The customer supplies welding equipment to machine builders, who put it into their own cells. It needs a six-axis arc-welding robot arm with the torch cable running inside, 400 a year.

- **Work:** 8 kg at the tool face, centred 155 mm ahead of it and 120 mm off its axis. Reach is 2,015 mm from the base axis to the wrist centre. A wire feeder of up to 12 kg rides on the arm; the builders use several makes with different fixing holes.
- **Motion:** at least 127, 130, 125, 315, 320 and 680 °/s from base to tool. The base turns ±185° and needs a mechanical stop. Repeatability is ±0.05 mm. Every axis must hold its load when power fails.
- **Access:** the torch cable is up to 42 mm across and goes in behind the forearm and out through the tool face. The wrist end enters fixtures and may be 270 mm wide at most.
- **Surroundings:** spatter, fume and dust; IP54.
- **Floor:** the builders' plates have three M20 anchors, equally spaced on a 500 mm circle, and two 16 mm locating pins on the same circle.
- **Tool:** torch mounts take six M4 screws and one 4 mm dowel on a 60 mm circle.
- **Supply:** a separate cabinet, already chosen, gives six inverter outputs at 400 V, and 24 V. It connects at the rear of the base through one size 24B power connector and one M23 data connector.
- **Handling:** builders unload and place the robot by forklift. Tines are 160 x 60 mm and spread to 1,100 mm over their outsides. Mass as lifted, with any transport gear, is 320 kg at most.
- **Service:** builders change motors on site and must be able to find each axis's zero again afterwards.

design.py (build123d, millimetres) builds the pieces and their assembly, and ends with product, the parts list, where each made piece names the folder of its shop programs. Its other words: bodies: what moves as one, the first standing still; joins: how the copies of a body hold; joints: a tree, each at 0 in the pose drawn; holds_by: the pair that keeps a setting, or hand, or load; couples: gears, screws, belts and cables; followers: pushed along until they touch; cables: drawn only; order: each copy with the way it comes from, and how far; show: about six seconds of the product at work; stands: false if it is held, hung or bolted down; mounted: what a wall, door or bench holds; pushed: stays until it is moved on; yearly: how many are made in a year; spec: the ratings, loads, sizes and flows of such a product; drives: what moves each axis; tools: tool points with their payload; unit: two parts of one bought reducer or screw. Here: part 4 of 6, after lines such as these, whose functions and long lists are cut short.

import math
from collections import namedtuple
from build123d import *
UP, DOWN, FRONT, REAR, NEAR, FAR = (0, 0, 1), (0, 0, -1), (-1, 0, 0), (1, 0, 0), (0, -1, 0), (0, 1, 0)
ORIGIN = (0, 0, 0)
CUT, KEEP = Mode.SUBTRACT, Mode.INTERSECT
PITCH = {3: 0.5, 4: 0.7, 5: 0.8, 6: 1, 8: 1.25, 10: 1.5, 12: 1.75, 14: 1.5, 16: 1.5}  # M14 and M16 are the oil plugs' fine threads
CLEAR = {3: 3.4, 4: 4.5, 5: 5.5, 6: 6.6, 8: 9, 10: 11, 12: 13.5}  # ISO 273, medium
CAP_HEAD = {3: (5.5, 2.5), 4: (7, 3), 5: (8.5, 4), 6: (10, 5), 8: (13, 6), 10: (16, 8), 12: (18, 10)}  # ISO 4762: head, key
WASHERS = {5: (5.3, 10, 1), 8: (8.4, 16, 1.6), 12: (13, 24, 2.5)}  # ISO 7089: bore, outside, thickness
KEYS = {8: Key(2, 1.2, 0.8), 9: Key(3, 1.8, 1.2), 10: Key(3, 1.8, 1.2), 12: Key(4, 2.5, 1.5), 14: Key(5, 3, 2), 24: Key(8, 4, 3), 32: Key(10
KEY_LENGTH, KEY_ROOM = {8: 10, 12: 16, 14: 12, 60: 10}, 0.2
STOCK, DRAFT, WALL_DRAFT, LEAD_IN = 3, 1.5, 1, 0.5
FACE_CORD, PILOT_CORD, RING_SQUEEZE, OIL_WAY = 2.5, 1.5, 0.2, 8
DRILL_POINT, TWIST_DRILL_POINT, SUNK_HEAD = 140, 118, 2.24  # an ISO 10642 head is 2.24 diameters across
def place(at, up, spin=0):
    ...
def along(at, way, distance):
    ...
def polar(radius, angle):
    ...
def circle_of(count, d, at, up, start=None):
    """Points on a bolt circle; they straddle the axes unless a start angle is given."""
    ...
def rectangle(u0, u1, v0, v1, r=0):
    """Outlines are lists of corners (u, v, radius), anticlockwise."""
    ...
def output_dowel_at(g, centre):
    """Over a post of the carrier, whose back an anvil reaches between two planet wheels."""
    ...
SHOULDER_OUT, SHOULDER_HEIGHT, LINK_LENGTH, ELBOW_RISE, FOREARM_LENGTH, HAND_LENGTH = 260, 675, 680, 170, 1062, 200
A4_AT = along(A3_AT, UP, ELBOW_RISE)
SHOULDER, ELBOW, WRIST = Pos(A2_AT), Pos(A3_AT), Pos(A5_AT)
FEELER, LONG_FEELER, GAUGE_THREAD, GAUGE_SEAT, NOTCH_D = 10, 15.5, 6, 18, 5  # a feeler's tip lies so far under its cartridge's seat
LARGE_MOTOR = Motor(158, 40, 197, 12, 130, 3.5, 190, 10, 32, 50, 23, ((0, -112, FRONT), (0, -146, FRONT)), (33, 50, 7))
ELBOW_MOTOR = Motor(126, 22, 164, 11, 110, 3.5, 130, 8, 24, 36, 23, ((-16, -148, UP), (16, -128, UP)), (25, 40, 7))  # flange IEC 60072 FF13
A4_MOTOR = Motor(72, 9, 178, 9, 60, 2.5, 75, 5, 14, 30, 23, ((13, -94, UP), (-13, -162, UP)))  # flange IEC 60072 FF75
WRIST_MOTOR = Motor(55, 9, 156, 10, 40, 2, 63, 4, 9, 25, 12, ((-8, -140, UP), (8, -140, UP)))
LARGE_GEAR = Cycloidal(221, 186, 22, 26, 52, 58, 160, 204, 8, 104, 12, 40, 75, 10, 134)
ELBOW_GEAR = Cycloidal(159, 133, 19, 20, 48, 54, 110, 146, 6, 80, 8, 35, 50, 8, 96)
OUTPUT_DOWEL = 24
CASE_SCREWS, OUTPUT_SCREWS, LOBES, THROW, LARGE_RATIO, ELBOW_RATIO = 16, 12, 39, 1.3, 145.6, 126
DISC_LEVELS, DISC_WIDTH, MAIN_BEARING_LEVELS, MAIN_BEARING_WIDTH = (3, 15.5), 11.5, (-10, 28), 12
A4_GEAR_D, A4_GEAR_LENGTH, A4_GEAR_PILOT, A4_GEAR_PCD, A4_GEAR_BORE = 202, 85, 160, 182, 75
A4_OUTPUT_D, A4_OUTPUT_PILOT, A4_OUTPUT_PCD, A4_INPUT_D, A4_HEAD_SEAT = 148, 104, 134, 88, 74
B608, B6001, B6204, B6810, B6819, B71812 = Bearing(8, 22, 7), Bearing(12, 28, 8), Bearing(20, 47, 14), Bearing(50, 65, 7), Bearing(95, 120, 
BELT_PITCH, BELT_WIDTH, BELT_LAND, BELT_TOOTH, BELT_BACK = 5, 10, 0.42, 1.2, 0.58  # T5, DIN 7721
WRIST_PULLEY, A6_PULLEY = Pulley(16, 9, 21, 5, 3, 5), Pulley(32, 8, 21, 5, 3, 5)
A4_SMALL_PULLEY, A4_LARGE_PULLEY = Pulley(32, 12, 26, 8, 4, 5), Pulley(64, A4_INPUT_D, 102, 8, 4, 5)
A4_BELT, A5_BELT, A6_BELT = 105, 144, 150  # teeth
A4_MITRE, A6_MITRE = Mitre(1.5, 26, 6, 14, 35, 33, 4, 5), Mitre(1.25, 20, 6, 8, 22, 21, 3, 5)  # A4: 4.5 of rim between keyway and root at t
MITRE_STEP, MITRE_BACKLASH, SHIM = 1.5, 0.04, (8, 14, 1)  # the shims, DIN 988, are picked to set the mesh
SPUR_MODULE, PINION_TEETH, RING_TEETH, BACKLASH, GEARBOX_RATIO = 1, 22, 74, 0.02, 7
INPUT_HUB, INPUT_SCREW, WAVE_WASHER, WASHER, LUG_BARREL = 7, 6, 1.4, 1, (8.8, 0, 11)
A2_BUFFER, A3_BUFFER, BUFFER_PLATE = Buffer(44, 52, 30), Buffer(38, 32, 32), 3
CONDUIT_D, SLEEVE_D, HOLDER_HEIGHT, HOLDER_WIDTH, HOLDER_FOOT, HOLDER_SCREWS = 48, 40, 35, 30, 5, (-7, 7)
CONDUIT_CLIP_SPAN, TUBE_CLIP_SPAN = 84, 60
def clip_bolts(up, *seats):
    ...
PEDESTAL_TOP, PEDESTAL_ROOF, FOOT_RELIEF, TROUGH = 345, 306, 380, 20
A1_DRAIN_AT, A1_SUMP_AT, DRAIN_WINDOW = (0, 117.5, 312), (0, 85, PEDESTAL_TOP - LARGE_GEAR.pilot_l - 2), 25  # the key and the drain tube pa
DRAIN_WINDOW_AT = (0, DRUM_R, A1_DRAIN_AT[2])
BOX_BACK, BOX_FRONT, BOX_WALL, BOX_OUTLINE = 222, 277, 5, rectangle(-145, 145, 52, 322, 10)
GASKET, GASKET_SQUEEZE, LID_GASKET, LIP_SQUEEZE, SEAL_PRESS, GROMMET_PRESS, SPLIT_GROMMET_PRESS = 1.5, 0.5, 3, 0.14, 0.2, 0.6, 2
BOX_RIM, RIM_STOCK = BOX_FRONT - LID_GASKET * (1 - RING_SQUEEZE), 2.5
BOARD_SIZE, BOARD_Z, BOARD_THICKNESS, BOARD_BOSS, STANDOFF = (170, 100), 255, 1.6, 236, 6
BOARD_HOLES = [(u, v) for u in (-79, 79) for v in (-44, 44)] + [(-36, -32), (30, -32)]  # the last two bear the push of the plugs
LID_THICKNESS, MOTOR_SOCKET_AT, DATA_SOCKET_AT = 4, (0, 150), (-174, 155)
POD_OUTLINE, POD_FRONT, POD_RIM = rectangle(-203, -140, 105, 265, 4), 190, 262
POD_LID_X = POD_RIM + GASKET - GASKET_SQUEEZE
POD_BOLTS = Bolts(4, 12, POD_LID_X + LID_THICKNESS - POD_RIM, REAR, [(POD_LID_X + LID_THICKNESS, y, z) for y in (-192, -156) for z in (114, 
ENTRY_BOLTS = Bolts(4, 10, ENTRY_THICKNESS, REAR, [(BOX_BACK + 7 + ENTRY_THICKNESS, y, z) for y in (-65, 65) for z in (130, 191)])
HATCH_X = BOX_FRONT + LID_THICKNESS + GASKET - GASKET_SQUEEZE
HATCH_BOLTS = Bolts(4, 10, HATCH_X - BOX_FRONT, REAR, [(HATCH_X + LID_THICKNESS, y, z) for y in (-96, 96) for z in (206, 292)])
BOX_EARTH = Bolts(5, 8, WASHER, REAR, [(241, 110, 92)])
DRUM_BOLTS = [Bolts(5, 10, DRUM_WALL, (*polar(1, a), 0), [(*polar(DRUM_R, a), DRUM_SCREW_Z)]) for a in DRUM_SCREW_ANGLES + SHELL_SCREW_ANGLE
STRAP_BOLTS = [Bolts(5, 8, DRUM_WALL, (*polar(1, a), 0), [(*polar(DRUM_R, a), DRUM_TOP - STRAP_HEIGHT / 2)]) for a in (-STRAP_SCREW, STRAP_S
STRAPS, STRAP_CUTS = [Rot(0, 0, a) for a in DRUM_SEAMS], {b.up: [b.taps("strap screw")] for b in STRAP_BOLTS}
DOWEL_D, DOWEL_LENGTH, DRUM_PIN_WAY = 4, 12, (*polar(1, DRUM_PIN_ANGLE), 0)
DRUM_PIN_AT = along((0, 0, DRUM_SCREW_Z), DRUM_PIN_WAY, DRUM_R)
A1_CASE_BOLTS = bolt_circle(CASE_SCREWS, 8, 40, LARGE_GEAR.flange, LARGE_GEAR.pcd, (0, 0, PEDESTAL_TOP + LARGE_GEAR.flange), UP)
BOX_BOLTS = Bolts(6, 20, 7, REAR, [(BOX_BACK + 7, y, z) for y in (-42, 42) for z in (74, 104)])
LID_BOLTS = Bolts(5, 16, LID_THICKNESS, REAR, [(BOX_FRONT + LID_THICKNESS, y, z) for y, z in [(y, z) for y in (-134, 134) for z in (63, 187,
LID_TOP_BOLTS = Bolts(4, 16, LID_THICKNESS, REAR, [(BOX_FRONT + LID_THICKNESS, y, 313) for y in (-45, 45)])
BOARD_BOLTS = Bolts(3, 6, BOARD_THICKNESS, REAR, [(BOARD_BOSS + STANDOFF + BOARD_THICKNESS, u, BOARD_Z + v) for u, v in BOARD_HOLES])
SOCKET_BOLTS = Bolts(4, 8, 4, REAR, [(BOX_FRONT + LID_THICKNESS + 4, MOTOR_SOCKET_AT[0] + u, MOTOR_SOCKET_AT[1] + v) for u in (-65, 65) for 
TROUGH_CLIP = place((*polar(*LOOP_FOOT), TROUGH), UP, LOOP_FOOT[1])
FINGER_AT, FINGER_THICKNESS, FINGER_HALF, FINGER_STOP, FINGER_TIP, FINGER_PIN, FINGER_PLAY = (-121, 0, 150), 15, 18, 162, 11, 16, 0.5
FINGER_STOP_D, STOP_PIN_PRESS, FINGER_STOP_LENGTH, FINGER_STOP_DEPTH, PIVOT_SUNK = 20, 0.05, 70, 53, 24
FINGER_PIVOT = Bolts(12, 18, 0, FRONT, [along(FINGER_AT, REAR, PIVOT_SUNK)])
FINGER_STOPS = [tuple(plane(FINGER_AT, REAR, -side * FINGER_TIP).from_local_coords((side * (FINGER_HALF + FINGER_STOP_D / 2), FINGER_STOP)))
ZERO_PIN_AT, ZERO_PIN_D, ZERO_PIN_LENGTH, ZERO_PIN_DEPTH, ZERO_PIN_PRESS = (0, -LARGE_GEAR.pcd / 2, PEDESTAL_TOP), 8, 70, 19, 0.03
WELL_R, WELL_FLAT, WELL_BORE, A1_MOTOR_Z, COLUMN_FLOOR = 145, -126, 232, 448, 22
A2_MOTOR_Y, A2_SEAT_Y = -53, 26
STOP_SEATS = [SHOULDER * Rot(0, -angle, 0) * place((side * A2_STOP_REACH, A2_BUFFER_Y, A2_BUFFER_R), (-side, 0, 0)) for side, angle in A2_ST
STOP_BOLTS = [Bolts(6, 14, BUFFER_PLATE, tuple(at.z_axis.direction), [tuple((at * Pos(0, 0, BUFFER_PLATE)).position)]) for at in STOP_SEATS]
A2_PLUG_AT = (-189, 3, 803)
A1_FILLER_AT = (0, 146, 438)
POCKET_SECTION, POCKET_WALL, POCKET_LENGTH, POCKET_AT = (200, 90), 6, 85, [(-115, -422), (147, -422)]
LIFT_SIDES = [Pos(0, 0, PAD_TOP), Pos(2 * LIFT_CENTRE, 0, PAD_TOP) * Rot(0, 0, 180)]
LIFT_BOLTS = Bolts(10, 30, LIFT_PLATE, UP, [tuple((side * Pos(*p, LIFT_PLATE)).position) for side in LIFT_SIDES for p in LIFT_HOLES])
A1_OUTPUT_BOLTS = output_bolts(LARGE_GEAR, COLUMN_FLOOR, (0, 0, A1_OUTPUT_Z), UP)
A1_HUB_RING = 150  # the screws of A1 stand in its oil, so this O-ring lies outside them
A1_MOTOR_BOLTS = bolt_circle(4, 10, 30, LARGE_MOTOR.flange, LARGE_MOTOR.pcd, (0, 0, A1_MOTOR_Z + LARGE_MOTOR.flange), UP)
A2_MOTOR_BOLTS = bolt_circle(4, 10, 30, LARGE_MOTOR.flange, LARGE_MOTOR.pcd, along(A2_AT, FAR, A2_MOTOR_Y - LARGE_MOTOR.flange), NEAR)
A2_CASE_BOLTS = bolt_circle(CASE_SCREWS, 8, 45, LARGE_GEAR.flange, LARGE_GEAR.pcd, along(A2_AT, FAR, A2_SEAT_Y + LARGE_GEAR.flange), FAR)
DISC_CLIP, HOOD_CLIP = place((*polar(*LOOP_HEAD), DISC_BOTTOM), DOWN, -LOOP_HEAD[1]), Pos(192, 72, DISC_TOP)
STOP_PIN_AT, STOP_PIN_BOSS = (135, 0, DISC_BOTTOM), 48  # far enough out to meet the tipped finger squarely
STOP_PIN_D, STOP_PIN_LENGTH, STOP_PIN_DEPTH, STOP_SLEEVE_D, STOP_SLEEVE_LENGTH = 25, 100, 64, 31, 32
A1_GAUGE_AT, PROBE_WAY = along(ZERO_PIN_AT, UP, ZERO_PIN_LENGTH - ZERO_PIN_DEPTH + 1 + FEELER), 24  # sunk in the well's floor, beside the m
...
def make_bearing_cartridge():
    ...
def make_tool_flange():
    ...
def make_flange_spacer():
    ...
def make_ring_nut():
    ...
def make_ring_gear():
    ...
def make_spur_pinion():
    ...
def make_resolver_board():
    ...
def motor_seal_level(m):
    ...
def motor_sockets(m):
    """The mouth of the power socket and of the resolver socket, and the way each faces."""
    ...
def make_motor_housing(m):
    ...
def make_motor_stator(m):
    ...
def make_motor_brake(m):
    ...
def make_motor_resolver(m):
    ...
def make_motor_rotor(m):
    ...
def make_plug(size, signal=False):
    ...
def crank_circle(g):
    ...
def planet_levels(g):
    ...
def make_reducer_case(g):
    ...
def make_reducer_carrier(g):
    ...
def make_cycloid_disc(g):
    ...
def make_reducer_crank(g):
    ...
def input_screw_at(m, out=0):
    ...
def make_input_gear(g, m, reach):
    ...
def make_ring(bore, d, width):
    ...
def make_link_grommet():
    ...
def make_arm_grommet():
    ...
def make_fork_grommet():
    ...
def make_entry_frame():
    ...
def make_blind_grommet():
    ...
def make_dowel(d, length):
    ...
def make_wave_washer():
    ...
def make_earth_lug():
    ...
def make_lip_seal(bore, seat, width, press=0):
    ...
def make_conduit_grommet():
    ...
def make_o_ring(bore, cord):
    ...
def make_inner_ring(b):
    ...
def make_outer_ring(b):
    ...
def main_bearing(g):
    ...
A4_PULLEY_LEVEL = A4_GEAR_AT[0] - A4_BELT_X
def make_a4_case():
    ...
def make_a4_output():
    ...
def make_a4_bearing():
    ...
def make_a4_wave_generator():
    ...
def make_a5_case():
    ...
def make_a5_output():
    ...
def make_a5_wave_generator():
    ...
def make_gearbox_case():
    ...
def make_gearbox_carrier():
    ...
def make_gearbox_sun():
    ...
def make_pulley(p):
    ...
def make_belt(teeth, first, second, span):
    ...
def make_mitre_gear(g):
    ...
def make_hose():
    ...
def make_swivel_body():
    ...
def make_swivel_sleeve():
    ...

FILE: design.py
def make_holder(d, span):
    with BuildPart() as holder:  # hinged conduit clip, shut; its foot on z = 0, the conduit along y
        pad(rectangle(-0.4 * d, 0.4 * d, 0, HOLDER_HEIGHT), (0, HOLDER_WIDTH / 2, 0), NEAR, HOLDER_WIDTH)
        pad(d + 16, (0, HOLDER_WIDTH / 2, HOLDER_HEIGHT), NEAR, HOLDER_WIDTH)
        pad(rectangle(-span / 2, span / 2, -4, d / 3, 5), (0, HOLDER_WIDTH / 2, HOLDER_HEIGHT), NEAR, HOLDER_WIDTH)
        pad(d, (0, HOLDER_WIDTH / 2, HOLDER_HEIGHT), NEAR, HOLDER_WIDTH, CUT)
        for y in HOLDER_SCREWS:
            pad(9.5, (0, y, HOLDER_FOOT), UP, 2 * HOLDER_HEIGHT, CUT)
            pad(CLEAR[5], (0, y, 0), UP, HOLDER_FOOT, CUT)
    return holder.part


def make_buffer(b):
    with BuildPart() as buffer:  # on a steel plate, under the screw's head
        add(slab(rectangle(-b.width / 2, b.width / 2, -b.length / 2, b.length / 2, 4), ORIGIN, UP, b.height, 2, ends=[-1]))
        with Locations((0, 0, b.height)):
            CounterBoreHole(CLEAR[6] / 2, 5.5, b.height - BUFFER_PLATE)
    return buffer.part


def hexagon(across):
    return [polar(across / math.sqrt(3), 60 * k) for k in range(6)]


def make_gauge_cartridge(feeler):
    with BuildPart() as gauge:  # takes the zeroing probe, which pushes the sprung feeler out onto the next link
        pad(hexagon(12), ORIGIN, UP, 4)
        spun([(0, -feeler), (0.4, -feeler), (1.5, 1.5 - feeler), (1.5, -GAUGE_THREAD), (3, -GAUGE_THREAD), (3, 0), (5.5, 0), (5.5, 11, 1.5), (0, 11)])
    return gauge.part


def make_screw(size, length, head=None, height=None, key=None):
    head, height, key = head or CAP_HEAD[size][0], height or size, key or CAP_HEAD[size][1]
    with BuildPart() as screw:
        spun([(0, -length), (size / 2 - 0.4, -length), (size / 2, 0.4 - length), (size / 2, 0), (head / 2, 0), (head / 2, 0.9 * height), (0.45 * head, height), (0, height)])
        pad(hexagon(key), (0, 0, height), DOWN, 0.5 * size, CUT)
    return screw.part


def make_button_screw(size, length, head, key):
    with BuildPart() as screw:
        spun([(0, -length), (size / 2 - 0.4, -length), (size / 2, 0.4 - length), (size / 2, 0), (head / 2, 0), (head / 2, 0.1 * size), (0.36 * head, 0.55 * size, 0.3 * size), (0, 0.55 * size)])
        pad(hexagon(key), (0, 0, 0.55 * size), DOWN, 0.35 * size, CUT)
    return screw.part


def make_sunk_screw(size, length, key):
    head = SUNK_HEAD * size / 2
    with BuildPart() as screw:
        spun([(0, -length), (size / 2 - 0.4, -length), (size / 2, 0.4 - length), (size / 2, size / 2 - head), (head, 0), (0, 0)])
        pad(hexagon(key), ORIGIN, DOWN, 0.4 * size, CUT)
    return screw.part


def make_grease_nipple():
    with BuildPart() as nipple:  # DIN 3405 A; its ball valve is drawn shut
        pad(hexagon(7), ORIGIN, UP, 3)
        turned(Turned(-NIPPLE_THREAD, [(NIPPLE_THREAD, 0)]))
        spun([(0, 1.5), (1, 1.5), (2.8, 3), (0, 3)], mode=CUT)
    return nipple.part


def make_shoulder_screw():
    shoulder = PIVOT_SUNK + FINGER_THICKNESS + 2 * FINGER_PLAY
    with BuildPart() as screw:  # ISO 7379
        turned(Turned(-FINGER_PIVOT.length, [(FINGER_PIVOT.size, 0), (FINGER_PIN - SLIP, shoulder), (24, shoulder + 11)]))
        pad(hexagon(8), (0, 0, shoulder + 11), DOWN, 5, CUT)
    return screw.part


def make_set_screw(size, length):
    with BuildPart() as screw:
        spun([(0, -length), (0.38 * size, -length), (size / 2, 0.12 * size - length), (size / 2, 0), (0, 0)])
        pad(hexagon(size / 2), ORIGIN, DOWN, 0.4 * length, CUT)
    return screw.part


def make_standoff():
    with BuildPart() as standoff:
        pad(hexagon(5.5), ORIGIN, UP, STANDOFF)
        pad(3, ORIGIN, DOWN, 6)
        pad(3, (0, 0, STANDOFF), DOWN, 5.2, CUT)
    return standoff.part


def make_key(d):
    with BuildPart() as key:
        with BuildSketch(Plane.YZ):
            SlotOverall(KEY_LENGTH[d], KEYS[d].width, rotation=90)
        extrude(amount=KEYS[d].sunk + KEYS[d].proud)
    return key.part


def make_end_cap(bore, width):
    with BuildPart() as cap:  # drawn free and in one piece: a steel cup whose rubber coat of 0.7 the bore squeezes by a fifth
        turned(Turned(0, [(bore + 0.3, width)], [(0, 1.5), (bore - 2.4, width)]))
    return cap.part


def make_circlip():
    with BuildPart() as clip:
        ring(18.5, CIRCLIP_GROOVE[0], 0, 1)
        pad(rectangle(0, 20, -2.5, 2.5), ORIGIN, UP, 1, CUT)
    return clip.part


def make_motor_socket():
    with BuildPart() as socket:
        pad(rectangle(-70, 70, -21.5, 21.5, 4), ORIGIN, UP, 4)
        pad(rectangle(-60, 60, -19, 19, 4), ORIGIN, UP, 29)
        pad(rectangle(-55, 55, -17, 17, 2), ORIGIN, DOWN, 12)
        pad(rectangle(-56, 56, -15, 15, 2), (0, 0, 29), DOWN, 14, CUT)
        with GridLocations(130, 32, 2, 2):
            Hole(CLEAR[4] / 2)
    return socket.part


def make_data_socket():
    with BuildPart() as socket:
        turned(Turned(-10, [(20, 0), (27, 4), (23, 24)], [(0, 10), (19, 24)]))
    return socket.part


def make_lock_nut(size, across, height):
    with BuildPart() as nut:
        pad(hexagon(across), ORIGIN, UP, height)
        Hole(size / 2)
    return nut.part


# ================================================================ Where the units sit
A1_GEAR, A2_GEAR, A3_GEAR = Pos(0, 0, PEDESTAL_TOP), SHOULDER * place((0, A2_SEAT_Y, 0), FAR), ELBOW * place((0, A3_SEAT_Y, 0), FAR)
A1_DRIVE, A2_DRIVE, A3_DRIVE = place((0, 0, A1_MOTOR_Z), DOWN, 180), SHOULDER * place((0, A2_MOTOR_Y, 0), FAR, -90), ELBOW * place((0, A3_MOTOR_Y, 0), FAR)
LARGE_GEARS, LARGE_DRIVES = [A1_GEAR, A2_GEAR], [A1_DRIVE, A2_DRIVE]
BEVEL = ELBOW * Pos(A4_APEX)
A4_GEAR, TUBE = ELBOW * place(A4_GEAR_AT, FRONT), ELBOW * place(TUBE_AT, FRONT)
A4_CROSS = BEVEL * place(ORIGIN, REAR, A4_BELT_ANGLE)
A4_PINION = BEVEL * place(ORIGIN, DOWN, A4_PINION_SPIN)
OVER = Rot(180, 0, 0)
A4_DRIVE, A4_ROTOR = BEVEL * place((0, 0, -NECK_LENGTH), UP, 90), A4_PINION * Pos(0, 0, NECK_LENGTH) * OVER
A4_INPUT = A4_GEAR * Rot(0, 0, -A4_BELT_ANGLE - 180 / A4_LARGE_PULLEY.teeth)
A4_PULLEYS = [A4_CROSS * Pos(0, 0, A4_PULLEY_Z), A4_INPUT * Pos(0, 0, A4_PULLEY_LEVEL) * OVER]
A4_MITRES = [A4_CROSS * OVER, A4_PINION]
A5_GEAR = WRIST * place((0, A5_SEAT_Y, 0), FAR)
WRIST_DRIVES = [WRIST * place(A5_MOTOR_AT, NEAR, -90), WRIST * place(A6_MOTOR_AT, FAR, -90)]
WRIST_ROTORS = [WRIST * place(A5_MOTOR_AT, NEAR, A5_BELT_ANGLE), WRIST * place(A6_MOTOR_AT, FAR, A6_BELT_ANGLE)]
WRIST_PULLEYS = [*[p * Pos(0, 0, WRIST_BELT_Y - CHEEK_FLOOR) * OVER for p in WRIST_ROTORS], WRIST * place((0, -WRIST_BELT_Y, 0), NEAR, A5_BELT_ANGLE) * OVER]  # hubs outward
A6_INPUT, A6_SHAFT = WRIST * place(A6_APEX, FAR, A6_BELT_ANGLE), WRIST * place(A6_APEX, FRONT, 180 / A6_MITRE.teeth - A6_BELT_ANGLE)
A6_PULLEY_AT, BARREL = A6_INPUT * Pos(0, 0, A6_PULLEY_Z) * OVER, WRIST * place(A6_APEX, FRONT)
GEARBOX, TRUNNION_AT = BARREL * Pos(0, 0, -GEARBOX_X), WRIST * place((0, HEAD_FAR, 0), FAR)
A6_PINION, SPINDLE = GEARBOX * Rot(0, 0, 180 / PINION_TEETH), WRIST * place((-HAND_LENGTH, 0, 0), REAR)
DRAWN_UP = SPINDLE * Pos(0, 0, -PRELOAD)
SMALL_BEARINGS = [*[A6_INPUT * Pos(0, 0, z) for z in TRUNNION_BEARINGS], *[BARREL * Pos(0, 0, z) for z in SLEEVE_BEARINGS]]
CROSS_BEARINGS = [A4_CROSS * Pos(0, 0, z) for z in (NOSE_BEARING, REAR_BEARING - B6001.width)]
CHEEKS = [WRIST * OVER * place(ORIGIN, FAR), WRIST * place(ORIGIN, FAR)]
CONDUIT_KNEE_END = Vector(CONDUIT_BEND_R, CONDUIT_Y, CONDUIT_KNEE) + Vector(-CONDUIT_BEND_R, 0, 0).rotate(Axis.Y, -CONDUIT_BEND)
CONDUIT_WAY = Vector(UP).rotate(Axis.Y, -CONDUIT_BEND)
CONDUIT_MOUTHS = [SHOULDER * Pos(0, CONDUIT_Y, CONDUIT_TOP), SHOULDER * place(along(CONDUIT_KNEE_END, CONDUIT_WAY, -CONDUIT_TAIL), tuple(-CONDUIT_WAY))]
DRUM_SCREWS, STRAP_SCREWS = [at for b in DRUM_BOLTS for at in b.places()], [at for strap in STRAPS for b in STRAP_BOLTS for at in b.places(strap)]
LID = place((BOX_FRONT, 0, 0), REAR)
BOARD = place((BOARD_BOSS + STANDOFF, 0, BOARD_Z), REAR)
MOTORS = list(zip([*LARGE_DRIVES, A3_DRIVE, A4_DRIVE, *WRIST_DRIVES], [LARGE_MOTOR, LARGE_MOTOR, ELBOW_MOTOR, A4_MOTOR, WRIST_MOTOR, WRIST_MOTOR]))
PLUGS = [at * place(*socket) for at, m in MOTORS for socket in motor_sockets(m)]
EARTH_LUGS = [place(BOX_EARTH.mouths()[0], REAR, 90), SHOULDER * place(LINK_EARTH.mouths()[0], FAR)]
GAUGES = [place(A1_GAUGE_AT, UP), ELBOW * place(A3_GAUGE_AT, UP), WRIST * place(A6_GAUGE_AT, DOWN)]
LONG_GAUGES = [place(A2_GAUGE_AT, NEAR), TUBE * Pos(A4_GAUGE_AT), WRIST * place(A5_GAUGE_AT, NEAR)]


def set_screw_at(at, hub):
    return at * place((key_top(hub.bore) + hub.screw_l, 0, hub_screw(hub)), REAR)


def squeezed(cord):
    """How far the middle of a fitted O-ring lies from the face that presses it."""
    return cord * (1 - RING_SQUEEZE) / 2


def discs(gears):
    return [at * Pos(side * THROW, 0, z) for at in gears for side, z in zip((1, -1), DISC_LEVELS)]


def cranks(gears, g):
    return [at * Pos(p) for at in gears for p in circle_of(3, 2 * crank_circle(g), ORIGIN, UP, 0)]

def levels(places, heights):
    return [at * Pos(0, 0, z) for at in places for z in heights]


def each(places, piece):
    return [at * piece for at in places]


def keys(*spots):
    return each([shaft * Pos(key_at(*key)) for shaft, key in spots], make_key(spots[0][1][0]))


def washers(bolts, frame=Location()):
    return [frame * place(p, bolts.up) for p in bolts.washer_seats()]


def output_dowels(gears, g):
    return each([at * Pos(output_dowel_at(g, (0, 0, g.face - OUTPUT_DOWEL / 2))) for at in gears], make_dowel(g.dowel, OUTPUT_DOWEL))


def screws(joints, frame=Location(), screw=None):
    joints = joints if isinstance(joints, list) else [joints]
    return each([at for b in joints for at in b.places(frame)], screw or make_screw(joints[0].size, joints[0].length))


if __name__ == "__main__":
    assembly = Compound(children=[
        Location() * make_base_frame(),  # Base frame-1
        place(along(FINGER_AT, FRONT, FINGER_THICKNESS + FINGER_PLAY), REAR, -FINGER_TIP) * make_stop_finger(),  # Stop finger-1
        FINGER_PIVOT.places()[0] * make_shoulder_screw(),  # Finger pin-1
        *each([place(along(p, REAR, FINGER_STOP_DEPTH), FRONT) for p in FINGER_STOPS], make_dowel(FINGER_STOP_D, FINGER_STOP_LENGTH)),  # Finger stop pin
        place(along(STOP_PIN_AT, UP, STOP_PIN_DEPTH), DOWN) * make_dowel(STOP_PIN_D, STOP_PIN_LENGTH),  # Stop pin-1
        place(STOP_PIN_AT, DOWN) * make_ring(STOP_PIN_D + 0.1, STOP_SLEEVE_D, STOP_SLEEVE_LENGTH),  # Stop sleeve-1
        Pos(along(ZERO_PIN_AT, DOWN, ZERO_PIN_DEPTH)) * make_zeroing_pin(),  # Zeroing pin-1
        *each([place(p, FAR) for p in (A1_DRAIN_AT, A1_FILLER_AT)], make_set_screw(16, 10)),  # Taper plug
        place(DRAIN_WINDOW_AT, FAR) * make_blind_grommet(),  # Blind grommet-1
        *each([TROUGH_CLIP, DISC_CLIP, HOOD_CLIP], make_holder(SLEEVE_D, TUBE_CLIP_SPAN)),  # Tube clip
        *screws([clip_bolts(UP, TROUGH_CLIP), clip_bolts(DOWN, DISC_CLIP), clip_bolts(UP, HOOD_CLIP)]),  # Tube clip screw
        Location() * make_drum(),  # Drum-1
        Location() * make_drum_shell(),  # Drum shell-1
        *each(STRAPS, make_drum_strap()),  # Drum strap
        *each(STRAP_SCREWS, make_button_screw(5, 8, 9.5, 3)),  # Strap screw
        place(DRUM_PIN_AT, DRUM_PIN_WAY) * OVER * make_dowel(DOWEL_D, DOWEL_LENGTH),  # Drum pin-1
        *each(DRUM_SCREWS, make_button_screw(5, 10, 9.5, 3)),  # Drum screw
        Location() * make_connection_box(),  # Connection box-1
        *screws(BOX_BOLTS),  # Box screw
        place((BOX_BACK + 7, 0, 0), REAR) * make_entry_frame(),  # Entry frame-1
        *screws(ENTRY_BOLTS),  # Entry frame screw
        *each(EARTH_LUGS, make_earth_lug()),  # Earth lug
        *each(BOX_EARTH.places() + LINK_EARTH.places(SHOULDER), make_screw(BOX_EARTH.size, BOX_EARTH.length)),  # Earth screw
        *each([BOARD * Pos(*p, -STANDOFF) for p in BOARD_HOLES], make_standoff()),  # Standoff
        BOARD * make_resolver_board(),  # Resolver board-1
        *screws(BOARD_BOLTS),  # Board screw
        place((BOX_RIM, 0, 0), REAR) * make_lid_gasket(),  # Lid gasket-1
        LID * make_box_lid(),  # Box lid-1
        *screws(LID_BOLTS),  # Lid screw
        *screws(LID_TOP_BOLTS, screw=make_sunk_screw(LID_TOP_BOLTS.size, LID_TOP_BOLTS.length, 2.5)),  # Lid top screw
        LID * Pos(0, 0, LID_THICKNESS) * make_hatch_gasket(),  # Hatch gasket-1
        place((HATCH_X, 0, 0), REAR) * make_board_hatch(),  # Board hatch-1
        *screws(HATCH_BOLTS),  # Hatch screw
        LID * Pos(*MOTOR_SOCKET_AT, LID_THICKNESS) * make_motor_socket(),  # Power socket-1
        *screws(SOCKET_BOLTS),  # Socket screw
        place((POD_RIM, 0, 0), REAR) * make_pod_gasket(),  # Pod gasket-1
        place((POD_LID_X, 0, 0), REAR) * make_pod_lid(),  # Pod lid-1
        *screws(POD_BOLTS),  # Pod screw
        place((POD_LID_X + LID_THICKNESS, *DATA_SOCKET_AT), REAR) * make_data_socket(),  # Data socket-1
        place((POD_LID_X - 3, *DATA_SOCKET_AT), REAR) * make_lock_nut(20, 24, 3),  # Socket nut-1
        *each(LARGE_GEARS, make_reducer_case(LARGE_GEAR)),  # Large reducer case
        *each(LARGE_GEARS, make_reducer_carrier(LARGE_GEAR)),  # Large reducer carrier
        *each(discs(LARGE_GEARS), make_cycloid_disc(LARGE_GEAR)),  # Large reducer disc
        *each(cranks(LARGE_GEARS, LARGE_GEAR), make_reducer_crank(LARGE_GEAR)),  # Large reducer eccentric
        *each(levels(LARGE_GEARS, MAIN_BEARING_LEVELS), make_outer_ring(main_bearing(LARGE_GEAR))),  # Large reducer bearing outer ring
        *each(levels(LARGE_GEARS, MAIN_BEARING_LEVELS), make_inner_ring(main_bearing(LARGE_GEAR))),  # Large reducer bearing inner ring
        *each([at * OVER for at in levels(LARGE_GEARS, [LARGE_GEAR.top - 1])], make_lip_seal(LARGE_GEAR.output, LARGE_GEAR.output + 12, 6)),  # Large reducer seal
        *each(levels(LARGE_GEARS, [-7]), make_o_ring(LARGE_GEAR.pilot - 3.2, 2)),  # Large reducer O-ring
        A1_DRIVE * make_input_gear(LARGE_GEAR, LARGE_MOTOR, A1_MOTOR_Z - PEDESTAL_TOP - planet_levels(LARGE_GEAR)[0]),  # A1 input gear-1
        A2_DRIVE * make_input_gear(LARGE_GEAR, LARGE_MOTOR, A2_SEAT_Y - A2_MOTOR_Y + planet_levels(LARGE_GEAR)[1]),  # A2 input gear-1
        *each([at * place(input_screw_at(m, INPUT_SCREW), FAR) for at, m in MOTORS[:3]], make_set_screw(INPUT_SCREW, INPUT_SCREW)),  # Input gear screw
        A1_GEAR * Pos(0, 0, LARGE_GEAR.face + squeezed(FACE_CORD)) * make_o_ring(A1_HUB_RING, FACE_CORD),  # A1 hub O-ring-1
        A2_GEAR * Pos(0, 0, LARGE_GEAR.face + squeezed(FACE_CORD)) * make_o_ring(LARGE_GEAR.o_ring, FACE_CORD),  # Large hub O-ring-1
        *output_dowels(LARGE_GEARS, LARGE_GEAR),  # Large hub dowel
        *output_dowels([A3_GEAR], ELBOW_GEAR),  # Elbow hub dowel
        *each(washers(A1_OUTPUT_BOLTS) + washers(A2_OUTPUT_BOLTS, SHOULDER), make_ring(*WASHERS[12])),  # Large hub washer
        *each(washers(A3_OUTPUT_BOLTS, SHOULDER), make_ring(*WASHERS[8])),  # Elbow hub washer
        *each(levels(LARGE_DRIVES, [squeezed(PILOT_CORD)]), make_o_ring(LARGE_MOTOR.pilot, PILOT_CORD)),  # Large pilot O-ring
        *screws(A1_CASE_BOLTS),  # A1 case screw
        *screws(A2_CASE_BOLTS),  # A2 case screw
        Location() * make_column(),  # Column-1
        *screws(A1_OUTPUT_BOLTS),  # A1 output screw
        *each(LARGE_DRIVES, make_motor_housing(LARGE_MOTOR)),  # Large motor housing
        *each(LARGE_DRIVES, make_motor_stator(LARGE_MOTOR)),  # Large motor stator
        *each(LARGE_DRIVES, make_motor_brake(LARGE_MOTOR)),  # Large motor brake
        *each(LARGE_DRIVES, make_motor_resolver(LARGE_MOTOR)),  # Large motor resolver
        *each(LARGE_DRIVES, make_motor_rotor(LARGE_MOTOR)),  # Large motor rotor
        *each(levels(LARGE_DRIVES, [motor_seal_level(LARGE_MOTOR)]), make_lip_seal(*LARGE_MOTOR.seal)),  # Large motor seal
        *screws([A1_MOTOR_BOLTS, A2_MOTOR_BOLTS]),  # Large motor screw
        *each(LIFT_SIDES, make_forklift_plate()),  # Forklift plate
        *each([side * Pos(*p, -POCKET_SECTION[1] / 2) for side in LIFT_SIDES for p in POCKET_AT], make_fork_pocket()),  # Fork pocket
        *screws(LIFT_BOLTS, screw=make_button_screw(10, 30, 17.5, 6)),  # Forklift screw
        SHOULDER * make_link_arm(),  # Link arm-1
        *screws(A2_OUTPUT_BOLTS, SHOULDER),  # A2 output screw
        *screws(A3_OUTPUT_BOLTS, SHOULDER),  # A3 output screw
        SHOULDER * place((0, A2_COVER_Y, 0), FAR) * make_shoulder_cover(),  # Shoulder cover-1
        ELBOW * place((0, A3_COVER_Y, 0), FAR) * make_elbow_cover(),  # Elbow cover-1
        *screws([A2_COVER_BOLTS, A3_COVER_BOLTS], SHOULDER),  # Link cover screw
        *each([SHOULDER * place(seats[0], way) for way, seats in BUFFER_SEATS.items()] + STOP_SEATS, make_buffer(A2_BUFFER)),  # Buffer
        *each([SHOULDER * place(seats[1], way) for way, seats in BUFFER_SEATS.items()], make_buffer(A3_BUFFER)),  # Elbow buffer
        *screws(BUFFER_BOLTS, SHOULDER),  # Buffer screw
        *screws(STOP_BOLTS),  # Buffer screw
        SHOULDER * make_conduit(),  # Conduit-1
        *each(CONDUIT_MOUTHS, make_conduit_grommet()),  # Conduit grommet
        *each([*[SHOULDER * at for at in CONDUIT_CLIPS], ELBOW * HOSE_CLIP], make_holder(CONDUIT_D, CONDUIT_CLIP_SPAN)),  # Conduit clip
        *screws(HOLDER_BOLTS, SHOULDER),  # Clip screw
        *screws(HOSE_BOLTS, ELBOW),  # Clip screw
        ELBOW * make_hose(),  # Corrugated hose-1
        ELBOW * place((0, SWIVEL_Y, 0), FAR) * make_swivel_body(),  # Hose swivel body-1
        ELBOW * place((0, SWIVEL_Y, 0), FAR) * make_swivel_sleeve(),  # Hose swivel sleeve-1
        ELBOW * place((0, A3_COVER_Y, 0), NEAR) * make_lock_nut(SWIVEL_THREAD, *SWIVEL_NUT),  # Swivel nut-1
        SHOULDER * place((0, 256, CABLE_HOLE_Z), NEAR, 90) * make_link_grommet(),  # Link grommet-1
        ELBOW * place(along(LEAD_HOLE_AT, FRONT, 1), REAR) * make_arm_grommet(),  # Arm grommet-1
        *each([WRIST * place(along(p, FRONT, SPIGOT + 0.5), FRONT, spin) for p, spin in zip(LEAD_HOLES, (0, 180))], make_fork_grommet()),  # Fork grommet
        A3_GEAR * make_reducer_case(ELBOW_GEAR),  # Elbow reducer case-1
        A3_GEAR * make_reducer_carrier(ELBOW_GEAR),  # Elbow reducer carrier-1
        *each(discs([A3_GEAR]), make_cycloid_disc(ELBOW_GEAR)),  # Elbow reducer disc
        *each(cranks([A3_GEAR], ELBOW_GEAR), make_reducer_crank(ELBOW_GEAR)),  # Elbow reducer eccentric
        *each(levels([A3_GEAR], MAIN_BEARING_LEVELS), make_outer_ring(main_bearing(ELBOW_GEAR))),  # Elbow reducer bearing outer ring
        *each(levels([A3_GEAR], MAIN_BEARING_LEVELS), make_inner_ring(main_bearing(ELBOW_GEAR))),  # Elbow reducer bearing inner ring
        A3_GEAR * Pos(0, 0, ELBOW_GEAR.top - 1) * OVER * make_lip_seal(ELBOW_GEAR.output, ELBOW_GEAR.output + 12, 6),  # Elbow reducer seal-1
        A3_GEAR * Pos(0, 0, -7) * make_o_ring(ELBOW_GEAR.pilot - 3.2, 2),  # Elbow reducer O-ring-1
        A3_DRIVE * make_input_gear(ELBOW_GEAR, ELBOW_MOTOR, A3_SEAT_Y - A3_MOTOR_Y + planet_levels(ELBOW_GEAR)[1]),  # A3 input gear-1
        A3_GEAR * Pos(0, 0, ELBOW_GEAR.face + squeezed(FACE_CORD)) * make_o_ring(ELBOW_GEAR.o_ring, FACE_CORD),  # Elbow hub O-ring-1
        A3_DRIVE * Pos(0, 0, squeezed(PILOT_CORD)) * make_o_ring(ELBOW_MOTOR.pilot, PILOT_CORD),  # Elbow pilot O-ring-1
        *screws(A3_CASE_BOLTS, ELBOW),  # A3 case screw
        ELBOW * make_arm_housing(),  # Arm housing-1
        A3_DRIVE * make_motor_housing(ELBOW_MOTOR),  # Elbow motor housing-1
        A3_DRIVE * make_motor_stator(ELBOW_MOTOR),  # Elbow motor stator-1
        A3_DRIVE * make_motor_brake(ELBOW_MOTOR),  # Elbow motor brake-1
        A3_DRIVE * make_motor_resolver(ELBOW_MOTOR),  # Elbow motor resolver-1
        A3_DRIVE * make_motor_rotor(ELBOW_MOTOR),  # Elbow motor rotor-1
        A3_DRIVE * Pos(0, 0, motor_seal_level(ELBOW_MOTOR)) * make_lip_seal(*ELBOW_MOTOR.seal),  # Elbow motor seal-1
        *screws(A3_MOTOR_BOLTS, ELBOW),  # Elbow motor screw
        ELBOW * place((OUTRIGGER, 0, 0), REAR) * make_rear_plate(),  # Rear plate-1
        *screws(REAR_BOLTS, ELBOW),  # Rear plate screw
        ELBOW * place((OUTRIGGER - REAR_PLATE, 0, 0), REAR) * make_feeder_plate(),  # Feeder plate-1
        *screws(FEEDER_BOLTS, ELBOW),  # Feeder plate screw
        *each([place(A2_PLUG_AT, UP), ELBOW * place(A3_PLUG_AT, DOWN), *[SHOULDER * place(p, FAR) for p in GREASE_PORTS]], make_screw(16, 12, 21, 3, 8)),  # Oil plug
        *each(GAUGES, make_gauge_cartridge(FEELER)),  # Gauge cartridge
        *each(LONG_GAUGES, make_gauge_cartridge(LONG_FEELER)),  # Long gauge cartridge
        *each([ELBOW * Pos(DOME_THREAD_AT), WRIST * Pos(WALL_THREAD_AT), *[WRIST * place(p, DOWN) for p in GREASE_OUTLETS]], make_screw(6, 8)),  # Blanking screw
        BEVEL * make_bevel_housing(),  # Bevel housing-1
        BEVEL * make_nose_cap(),  # Nose cap-1
        BEVEL * place((BEVEL_FRONT + squeezed(PILOT_CORD), 0, 0), REAR) * make_o_ring(BEVEL_ROOM, PILOT_CORD),  # Nose O-ring-1
        BEVEL * place((BEVEL_REAR + 3, 0, 0), FRONT) * make_lip_seal(*CROSS_SEAL, SEAL_PRESS),  # Cross shaft seal-1
        BEVEL * Pos(0, 0, -NECK_SEAL_AT) * make_lip_seal(*NECK_SEAL, SEAL_PRESS),  # Neck seal-1
        BEVEL * place(NECK_PLUG_AT, NECK_WAY) * make_set_screw(NECK_PLUG, NECK_PLUG),  # Neck plug-1
        *each([BEVEL * place(at, way) for way, at in BEVEL_PLUGS.items()], make_screw(14, 12, 19, 3, 6)),  # Bevel oil plug
        *each([BEVEL * place(p, FRONT) for p in NOSE_SEATS], make_ring(*WASHERS[5])),  # Bevel housing washer
        *screws(BEVEL_BOLTS, BEVEL),  # Bevel housing screw
        A4_CROSS * Pos(0, 0, REAR_BEARING) * make_wave_washer(),  # Wave washer-1
        ELBOW * place(BELT_WINDOW_AT, FRONT) * make_end_cap(BELT_WINDOW, 6),  # Belt window cap-1
        A4_CROSS * make_a4_cross_shaft(),  # A4 cross shaft-1
        A4_PINION * make_a4_pinion_shaft(),  # A4 pinion shaft-1
        *each(A4_MITRES, make_mitre_gear(A4_MITRE)),  # A4 mitre gear
        *keys((A4_CROSS, CROSS_SHAFT_KEYS[0]), (A4_PINION, PINION_SHAFT_KEY)),  # A4 gear key
        A4_CROSS * Pos(key_at(*CROSS_SHAFT_KEYS[1])) * make_key(A4_SMALL_PULLEY.bore),  # A4 pulley key-1
        *each(CROSS_BEARINGS, make_outer_ring(B6001)),  # Cross bearing outer ring
        *each(CROSS_BEARINGS, make_inner_ring(B6001)),  # Cross bearing inner ring
        A4_PINION * Pos(0, 0, NECK_BEARING) * make_outer_ring(B6204),  # Neck bearing outer ring-1
        A4_PINION * Pos(0, 0, NECK_BEARING) * make_inner_ring(B6204),  # Neck bearing inner ring-1
        A4_DRIVE * make_motor_housing(A4_MOTOR),  # A4 motor housing-1
        A4_DRIVE * make_motor_stator(A4_MOTOR),  # A4 motor stator-1
        A4_DRIVE * make_motor_brake(A4_MOTOR),  # A4 motor brake-1
        A4_DRIVE * make_motor_resolver(A4_MOTOR),  # A4 motor resolver-1
        A4_ROTOR * make_motor_rotor(A4_MOTOR),  # A4 motor rotor-1
        *screws(A4_MOTOR_BOLTS, BEVEL),  # A4 motor screw
        A4_PULLEYS[0] * make_pulley(A4_SMALL_PULLEY),  # A4 small pulley-1
        A4_PULLEYS[1] * make_pulley(A4_LARGE_PULLEY),  # A4 large pulley-1
        A4_PULLEYS[0] * make_belt(A4_BELT, A4_SMALL_PULLEY, A4_LARGE_PULLEY, A4_BELT_SPAN),  # A4 belt-1
        *each([*[set_screw_at(at, A4_MITRE) for at in A4_MITRES], set_screw_at(A4_PULLEYS[0], A4_SMALL_PULLEY), set_screw_at(A4_PULLEYS[1], A4_LARGE_PULLEY),
               A4_PINION * place((key_top(A4_MOTOR.shaft) + 5, 0, PINION_SHAFT_SCREW), REAR)], make_set_screw(4, 5)),  # A4 set screw
        ELBOW * place(ARM_FACE, FRONT) * make_adapter_ring(),  # Adapter ring-1
        A4_GEAR * make_a4_case(),  # A4 circular spline-1
        A4_GEAR * make_a4_bearing(),  # A4 crossed roller bearing-1
        A4_GEAR * Pos(0, 0, A4_GEAR_LENGTH - 2.5) * OVER * make_lip_seal(A4_OUTPUT_D, A4_OUTPUT_D + 14, 6),  # A4 seal-1
        A4_GEAR * make_a4_output(),  # A4 flexspline-1
        A4_INPUT * make_a4_wave_generator(),  # A4 wave generator-1
        A4_GEAR * Pos(0, 0, INPUT_BEARING_LEVEL) * make_outer_ring(B6819),  # A4 input bearing outer ring-1
        A4_GEAR * Pos(0, 0, INPUT_BEARING_LEVEL) * make_inner_ring(B6819),  # A4 input bearing inner ring-1
        *screws(A4_CASE_BOLTS, ELBOW),  # A4 case screw
        TUBE * make_forearm_tube(),  # Forearm tube-1
        *screws(TUBE_BOLTS, TUBE),  # Tube screw
        *screws(COLLAR_BOLTS, TUBE),  # Collar screw
        TUBE * Pos(COLLAR_PCD / 2, 0, TUBE_LENGTH - FORK_DOWEL[1] / 2) * make_dowel(*FORK_DOWEL),  # Fork dowel-1
        WRIST * place(LINER_AT, REAR) * make_liner(),  # Liner-1
        ELBOW * place(ARM_TAIL, FRONT) * make_lead_guide(),  # Lead guide-1
        ELBOW * place(along(ARM_TAIL, REAR, GUIDE_FLANGE), REAR) * make_liner_bush(),  # Liner bush-1
        *screws(BUSH_BOLTS, ELBOW),  # Liner bush screw
        WRIST * make_fork(),  # Fork-1
        CHEEKS[1] * Pos(0, 0, CHEEK_FACE - SIDE_PLATE) * make_side_plate(),  # Side plate-1

        *each([WRIST * place((x, CHEEK_FACE, z), NEAR) for x, z in SIDE_PINS], make_ring(SIDE_PIN[0] - 1, *SIDE_PIN)),  # Side plate pin
        *each(levels(CHEEKS, [CHEEK_FACE]), make_cover_gasket()),  # Cover gasket
        *each(levels(CHEEKS, [COVER_Y]), make_fork_cover()),  # Fork cover
        *screws(COVER_BOLTS, WRIST),  # Fork cover screw
        *each([at * Rot(0, 0, 90) for at in WRIST_DRIVES], make_motor_plate()),  # Motor plate
        *screws(PLATE_BOLTS, WRIST),  # Motor plate screw
        *each(WRIST_DRIVES, make_motor_housing(WRIST_MOTOR)),  # Wrist motor housing
        *each(WRIST_DRIVES, make_motor_stator(WRIST_MOTOR)),  # Wrist motor stator
        *each(WRIST_DRIVES, make_motor_brake(WRIST_MOTOR)),  # Wrist motor brake
        *each(WRIST_DRIVES, make_motor_resolver(WRIST_MOTOR)),  # Wrist motor resolver
        *each(WRIST_ROTORS, make_motor_rotor(WRIST_MOTOR)),  # Wrist motor rotor
        *screws(WRIST_MOTOR_BOLTS, WRIST),  # Wrist motor screw
        *each(PLUGS[0:8:2], make_plug(LARGE_MOTOR.plug)),  # Motor plug
        *each(PLUGS[1:8:2], make_plug(LARGE_MOTOR.plug, True)),  # Resolver plug
        *each(PLUGS[8::2], make_plug(WRIST_MOTOR.plug)),  # Wrist plug
        *each(PLUGS[9::2], make_plug(WRIST_MOTOR.plug, True)),  # Wrist resolver plug
        *each(WRIST_PULLEYS, make_pulley(WRIST_PULLEY)),  # Wrist pulley
        A6_PULLEY_AT * make_pulley(A6_PULLEY),  # A6 pulley-1
        WRIST_PULLEYS[2] * make_belt(A5_BELT, WRIST_PULLEY, WRIST_PULLEY, A5_BELT_SPAN),  # A5 belt-1
        A6_PULLEY_AT * make_belt(A6_BELT, A6_PULLEY, WRIST_PULLEY, A6_BELT_SPAN),  # A6 belt-1
        *each([*[set_screw_at(at, WRIST_PULLEY) for at in WRIST_PULLEYS], set_screw_at(A6_PULLEY_AT, A6_PULLEY), *[set_screw_at(at, A6_MITRE) for at in (A6_INPUT, A6_SHAFT)],
               DRAWN_UP * place(NUT_LOCK_AT, REAR)], make_set_screw(3, 5)),  # Wrist set screw
        A5_GEAR * make_a5_case(),  # A5 circular spline-1
        A5_GEAR * make_a5_output(),  # A5 flexspline-1
        A5_GEAR * Rot(0, 0, -A5_BELT_ANGLE) * make_a5_wave_generator(),  # A5 wave generator-1
        *screws(A5_CASE_BOLTS, WRIST),  # A5 case screw
        WRIST * place((0, CLAMP_SEAT_Y, 0), FAR) * make_clamp_plate(),  # Clamp plate-1
        *screws(A5_OUTPUT_BOLTS, WRIST),  # A5 output screw
        WRIST * place(along(A5_DOWEL_AT, NEAR, DOWEL_LENGTH / 2), FAR) * make_dowel(DOWEL_D, DOWEL_LENGTH),  # A5 dowel-1
        CHEEKS[1] * Pos(0, 0, A5_BEARING_Y) * make_outer_ring(B6810),  # A5 bearing outer ring-1
        CHEEKS[1] * Pos(0, 0, A5_BEARING_Y) * make_inner_ring(B6810),  # A5 bearing inner ring-1
        CHEEKS[1] * Pos(0, 0, A5_BEARING_Y - LEAD_IN) * OVER * make_lip_seal(*A5_SEAL, SEAL_PRESS),  # A5 seal-1
        TRUNNION_AT * Pos(0, 0, TRUNNION_NOSE) * OVER * make_lip_seal(*A6_INPUT_SEAL, SEAL_PRESS),  # A6 input seal-1
        *each([WRIST * place(p, DOWN) for p in GREASE_INLETS], make_grease_nipple()),  # Grease nipple
        WRIST * make_wrist_head(),  # Wrist head-1
        TRUNNION_AT * make_trunnion(),  # Trunnion-1
        *screws(TRUNNION_BOLTS, WRIST),  # Trunnion screw
        A6_INPUT * make_a6_input_shaft(),  # A6 input shaft-1
        A6_SHAFT * make_a6_drive_shaft(),  # A6 drive shaft-1
        *each([A6_INPUT, A6_SHAFT], make_mitre_gear(A6_MITRE)),  # A6 mitre gear
        *each([*levels([A6_INPUT, A6_SHAFT], [A6_MITRE.back]), A4_PINION * Pos(0, 0, SOCKET_FLOOR)], make_ring(*SHIM)),  # Mitre shim
        *keys(*[(A6_INPUT, key) for key in A6_INPUT_KEYS], *[(A6_SHAFT, key) for key in A6_DRIVE_KEYS]),  # A6 key
        *each(SMALL_BEARINGS, make_outer_ring(B608)),  # Small bearing outer ring
        *each(SMALL_BEARINGS, make_inner_ring(B608)),  # Small bearing inner ring
        *each([TRUNNION_AT * Pos(0, 0, TRUNNION_GROOVE), BARREL * Pos(0, 0, SLEEVE_GROOVE)], make_circlip()),  # Circlip
        BARREL * make_bearing_sleeve(),  # Bearing sleeve-1
        *screws(LOCK_BOLTS, WRIST),  # Lock screw
        *screws(GEARBOX_BOLTS, BARREL),  # Gearbox screw
        WRIST * place((HEAD_REAR - 1, DRIVE_Y, 0), FRONT) * make_end_cap(DRIVE_BORE, 4),  # Barrel cap-1
        WRIST * place((0, CAP_BOSS_Y + 1, 0), FAR) * make_end_cap(CROSS_BORE, 4),  # Sealing cap-1
        GEARBOX * make_gearbox_case(),  # A6 gearbox case-1
        A6_PINION * make_gearbox_carrier(),  # A6 gearbox carrier-1
        A6_SHAFT * Pos(0, 0, -GEARBOX_X) * make_gearbox_sun(),  # A6 gearbox sun-1
        A6_PINION * make_spur_pinion(),  # Spur pinion-1
        SPINDLE * make_bearing_cartridge(),  # Bearing cartridge-1
        *screws(CARTRIDGE_BOLTS, WRIST),  # Cartridge screw
        *each(levels([SPINDLE], SPINDLE_BEARINGS), make_outer_ring(B71812)),  # Flange bearing outer ring
        *each([at * Pos(0, 0, z) for at, z in zip((SPINDLE, DRAWN_UP), SPINDLE_BEARINGS)], make_inner_ring(B71812)),  # Flange bearing inner ring
        SPINDLE * Pos(0, 0, 5) * make_lip_seal(FLANGE_D, B71812.d, 5, SEAL_PRESS),  # Flange seal-1
        WRIST * place((GEAR_ROOM_END, 0, 0), FRONT) * make_ring(PASSAGE + 2, B71812.bore, FELT),  # Felt ring-1
        SPINDLE * make_tool_flange(),  # Tool flange-1
        SPINDLE * make_flange_spacer(),  # Flange spacer-1
        SPINDLE * Pos(key_at(*FLANGE_KEY)) * make_key(B71812.bore),  # Key-1
        DRAWN_UP * make_ring_gear(),  # Ring gear-1
        DRAWN_UP * make_ring_nut(),  # Ring nut-1
    ])


# ================================================================ The product
def copies(name, first, last=None):
    return [f"{name}-{k}" for k in (range(first, last + 1) if last else range(1, first + 1))]


def made(name, material, finish, **more):
    return {name: {"folder": name.lower().replace(" ", "_"), "material": material, "finish": finish, **more}}


def thread(size, at, way, length, male=False, pitch=None):
    return {"male": male, "d": size, "pitch": pitch or PITCH[size], "from": list(at), "to": list(along(at, way, length))}


def bought(title, grams, finish="bright steel", material="steel", **more):
    return {"bought": title, "grams": grams, "finish": finish, "material": material, **more}


def motor_pieces(name, m, rating, brake, grams):
    title = f"AC servomotor {rating}, with 24 V holding brake of {brake} N m, resolver and winding sensor" + (", oil-tight at the shaft" if m.seal else "")
    threads = [thread(m.plug, mouth, way, 0.35 * m.plug, True, 1) for mouth, way in motor_sockets(m)]
    threads += [thread(m.screw, p, DOWN, m.flange) for p in circle_of(4, m.pcd, ORIGIN, UP) if m == WRIST_MOTOR]
    return {f"{name} housing": bought(title, 0.26 * grams, DARK_GREY, "aluminium", threads=threads), f"{name} stator": bought(title, 0.408 * grams, "copper"),
            f"{name} brake": bought(title, 0.1 * grams, "blackened steel"), f"{name} resolver": bought(title, 0.012 * grams, "brass"), f"{name} rotor": bought(title, 0.22 * grams),
            **({f"{name} seal": bought(title, 10, "black rubber", "rubber FKM")} if m.seal else {})}


def reducer_pieces(name, g, m, rating, grams, axes):
    title = f"two-stage cycloidal reducer with main bearings, {rating}"
    threads = [thread(g.output_screw, p, DOWN, 20.5) for p in circle_of(OUTPUT_SCREWS, g.output_pcd, (0, 0, g.face), UP)]
    return {f"{name} case": bought(title, 0.28 * grams, "grey steel"), f"{name} carrier": bought(title, 0.36 * grams, "grey steel", threads=threads),
            f"{name} disc": bought(title, 0.07 * grams), f"{name} eccentric": bought(title, 0.03 * grams),
            f"{name} bearing outer ring": bought(title, 0.03 * grams), f"{name} bearing inner ring": bought(title, 0.015 * grams),
            f"{name} seal": bought(title, 30, "black rubber", "rubber FKM"), f"{name} O-ring": bought(title, 3, "black rubber", "rubber NBR"),
            **{f"{axis} input gear": bought(title, 0.04 * grams, threads=[thread(INPUT_SCREW, input_screw_at(m), FAR, INPUT_HUB)]) for axis in axes}}


def bearing_pieces(name, title, grams):
    return {f"{name} outer ring": bought(title, 0.7 * grams, material="bearing steel"), f"{name} inner ring": bought(title, 0.3 * grams, material="bearing steel")}


def hub_piece(title, hub, grams, material):
    return bought(f"{title}, {hub.teeth} teeth, bore {hub.bore} with keyway", grams, material, material, threads=[thread(hub.screw, (key_top(hub.bore), 0, hub_screw(hub)), REAR, hub.hub / 2 - key_top(hub.bore))])


def plug_piece(size, kind, grams):
    return bought(f"keyed round plug M{size}, {kind}", grams, DARK_GREY, "zinc", threads=[thread(size, ORIGIN, UP, 0.35 * size, pitch=1)])


def key_piece(d):
    width, length = KEYS[d].width, KEY_LENGTH[d]
    return bought(f"round-ended feather {width} x {width} x {length}, C45", round(0.0074 * width * width * length, 1))


def belt_piece(teeth):
    return bought(f"timing belt T5, {BELT_WIDTH} wide, endless, {teeth * BELT_PITCH} long, {teeth} teeth", teeth / 8, "black rubber", "rubber", flexible=True)


def motor(name, k=1):
    return [f"{name} motor {part}-{k}" for part in ("housing", "stator", "brake", "resolver", "seal") if f"{name} motor {part}" in PIECES]


def whole_motor(name, k=1):
    return [*motor(name, k), f"{name} motor rotor-{k}"]


def case_side(name, k=1):
    return [*[f"{name} reducer {part}-{k}" for part in ("case", "seal", "O-ring")], *copies(f"{name} reducer bearing outer ring", 2 * k - 1, 2 * k)]


def carrier_side(name, k=1):
    return [f"{name} reducer carrier-{k}", *copies(f"{name} reducer disc", 2 * k - 1, 2 * k), *copies(f"{name} reducer eccentric", 3 * k - 2, 3 * k), *copies(f"{name} reducer bearing inner ring", 2 * k - 1, 2 * k)]


def bearing(name, k=1):
    return [f"{name} bearing outer ring-{k}", f"{name} bearing inner ring-{k}"]


def hinge(name, on, moves, at, axis, limits=None):
    return {"name": name, "type": "hinge", "on": on, "moves": moves, "at": list(at.position if isinstance(at, Location) else at), "axis": list(axis), **({"range": list(limits)} if limits else {})}


def put(what, way=None, travel=0):
    return {"put": [what] if isinstance(what, str) else what, **({"from": list(way), "travel": travel} if way else {})}


def group(name, *steps):
    return {"group": name, "steps": list(steps)}


def sideways(at):
    return tuple(at.x_axis.direction)


def round_the_tube(name, bolts, travel):
    """Screws between the forearm's flanges come in from above and from below."""
    heights = [at.position.Z - A4_AT[2] for at in bolts.places(TUBE)]
    return [{"put": [f"{name}-{k + 1}" for k, z in enumerate(heights) if z * side > 0], "path": [[travel, 0, 0], [0, 0, 150 * side]]} for side in (1, -1)]


def laid_in(what):
    return {"put": [what], "in_place": "threaded"}  # an endless belt is looped on while a pulley is still loose, and the hose is bent into its clip


def belt_drive(axis, way, *pulleys):
    """Both flanged pulleys go onto their shafts with the belt round them; the motor then slides back to tension it."""
    return [group(f"A{axis} belt drive", put(list(pulleys)), laid_in(f"A{axis} belt-1")), put(f"@A{axis} belt drive", way, 30)]


def end_on(name, places, numbers):
    """Each of these copies comes in along its own axis."""
    return [put(f"{name}-{k}", tuple(places[k - 1].z_axis.direction), 16) for k in numbers]


def dowelled_reducer(axis, name, way, k=1):
    """The dowel is pressed in on the bench, with the carrier on an anvil, so that no force passes the main bearings."""
    return group(f"A{axis} reducer", put([*carrier_side(name, k), *case_side(name, k)]), put(f"{name} hub dowel-{k}", way, 30))


def geared_motor(axis, name, k=1):
    at = MOTORS[axis - 1][0]
    out, side = tuple(at.z_axis.direction), tuple(at.y_axis.direction)
    return group(f"A{axis} motor", put(whole_motor(name, k)), put(f"{name} pilot O-ring-{k}", out, 60), put(f"A{axis} input gear-1", out, 60), put(f"Input gear screw-{axis}", side, 80))


ORANGE, DARK_GREY, LIGHT_GREY, BLACK = "#f58a1f paint", "#5c5c5c paint", "#a2a2a2 paint", "#1e1e1e paint"
CAST = "aluminium A356"
BAR, SHEET, PLATE, STRONG_PLATE, SHAFT_STEEL = "aluminium 6061-T6", "aluminium 5052-H32", "mild steel S235", "structural steel S355", "alloy steel 42CrMo4"
GEAR_STEEL = SHAFT_STEEL
A4_UNIT = f"strain wave reducer, hollow unit 50 with crossed roller bearing, 50 to 1, 245 N m, bore {A4_GEAR_BORE}"
A5_UNIT = "strain wave reducer, flat unit 25 with crossed roller bearing and input shaft, 100 to 1, 47 N m"
A6_UNIT = f"precision planetary gearbox {DRIVE_BORE} mm, {GEARBOX_RATIO} to 1, 16 N m, 3 arcmin, 850 N on its shaft"
SWIVEL_UNIT = f"swivel fitting for corrugated hose {HOSE_D}, M{SWIVEL_THREAD} x 1.5, with locking clip and seal, IP66"
# Cap screws are class 12.9, and all screws go in with medium thread locker. The hub screws are drawn to 45 kN (M12) and 24 kN (M8), 146 and 175 MPa under their washers, where the casting bears 220.
# Friction alone then carries 4200 N m at A1 and A2 and 1730 at A3, where the brakes give 3200 and 1640; the dowel in each hub only clocks it.
CAP_SCREWS = {"Box screw": BOX_BOLTS, "Board screw": BOARD_BOLTS, "Lid screw": LID_BOLTS, "Socket screw": SOCKET_BOLTS, "A1 case screw": A1_CASE_BOLTS, "A2 case screw": A2_CASE_BOLTS,
              "A1 output screw": A1_OUTPUT_BOLTS, "Large motor screw": A1_MOTOR_BOLTS, "A2 output screw": A2_OUTPUT_BOLTS, "A3 output screw": A3_OUTPUT_BOLTS, "Link cover screw": A2_COVER_BOLTS,
              "Clip screw": HOLDER_BOLTS, "Tube clip screw": HOLDER_BOLTS, "A3 case screw": A3_CASE_BOLTS, "Elbow motor screw": A3_MOTOR_BOLTS, "Rear plate screw": REAR_BOLTS, "Bevel housing screw": BEVEL_BOLTS,
              "A4 motor screw": A4_MOTOR_BOLTS, "A4 case screw": A4_CASE_BOLTS, "Tube screw": TUBE_BOLTS, "Collar screw": COLLAR_BOLTS, "Fork cover screw": COVER_BOLTS[0],
              "Motor plate screw": PLATE_BOLTS[0], "Wrist motor screw": WRIST_MOTOR_BOLTS[0], "A5 case screw": A5_CASE_BOLTS, "A5 output screw": A5_OUTPUT_BOLTS,
              "Trunnion screw": TRUNNION_BOLTS, "Cartridge screw": CARTRIDGE_BOLTS, "Earth screw": BOX_EARTH, "Liner bush screw": BUSH_BOLTS,
              "Entry frame screw": ENTRY_BOLTS, "Hatch screw": HATCH_BOLTS, "Buffer screw": BUFFER_BOLTS[0], "Lock screw": LOCK_BOLTS, "Gearbox screw": GEARBOX_BOLTS,
              "Feeder plate screw": FEEDER_BOLTS, "Pod screw": POD_BOLTS}
PAINTED_OVER = ("Tube screw", "Bevel housing screw", "Fork cover screw")

PIECES = {
    **made("Base frame", "ductile iron", ORANGE), **made("Drum", STRONG_PLATE, DARK_GREY), **made("Drum shell", STRONG_PLATE, DARK_GREY), **made("Drum strap", PLATE, DARK_GREY),
    **made("Stop finger", STRONG_PLATE, "blackened steel"), **made("Connection box", CAST, BLACK), **made("Board hatch", PLATE, BLACK), **made("Hatch gasket", "foam", "black rubber"),
    **made("Box lid", PLATE, BLACK), **made("Lid gasket", "rubber NBR", "black rubber"), **made("Resolver board", "FR4", "green plastic"),
    **made("Column", CAST, ORANGE), **made("Forklift plate", STRONG_PLATE, LIGHT_GREY), **made("Fork pocket", PLATE, LIGHT_GREY),
    **made("Link arm", CAST, ORANGE), **made("Shoulder cover", SHEET, ORANGE), **made("Elbow cover", SHEET, ORANGE), **made("Conduit", SHEET, "#383838 paint"),
    **made("Arm housing", CAST, ORANGE), **made("Rear plate", PLATE, "#7a7a7a paint"), **made("Bevel housing", CAST, ORANGE), **made("Nose cap", CAST, ORANGE),
    **made("A4 cross shaft", SHAFT_STEEL, "bright steel"), **made("A4 pinion shaft", SHAFT_STEEL, "bright steel"), **made("Adapter ring", BAR, "#7a7a7a paint"),
    **made("Forearm tube", CAST, ORANGE), **made("Liner", "acetal (POM)", "black plastic"), **made("Liner bush", BAR, ORANGE), **made("Lead guide", "PA12", "black plastic"),
    **made("Fork", CAST, ORANGE), **made("Side plate", SHEET, ORANGE), **made("Cover gasket", "foam", "black rubber"), **made("Fork cover", CAST, ORANGE), **made("Motor plate", PLATE, "zinc steel"),
    **made("Wrist head", CAST, ORANGE), **made("Trunnion", SHAFT_STEEL, "blackened steel"), **made("A6 input shaft", SHAFT_STEEL, "bright steel"), **made("A6 drive shaft", SHAFT_STEEL, "bright steel"),
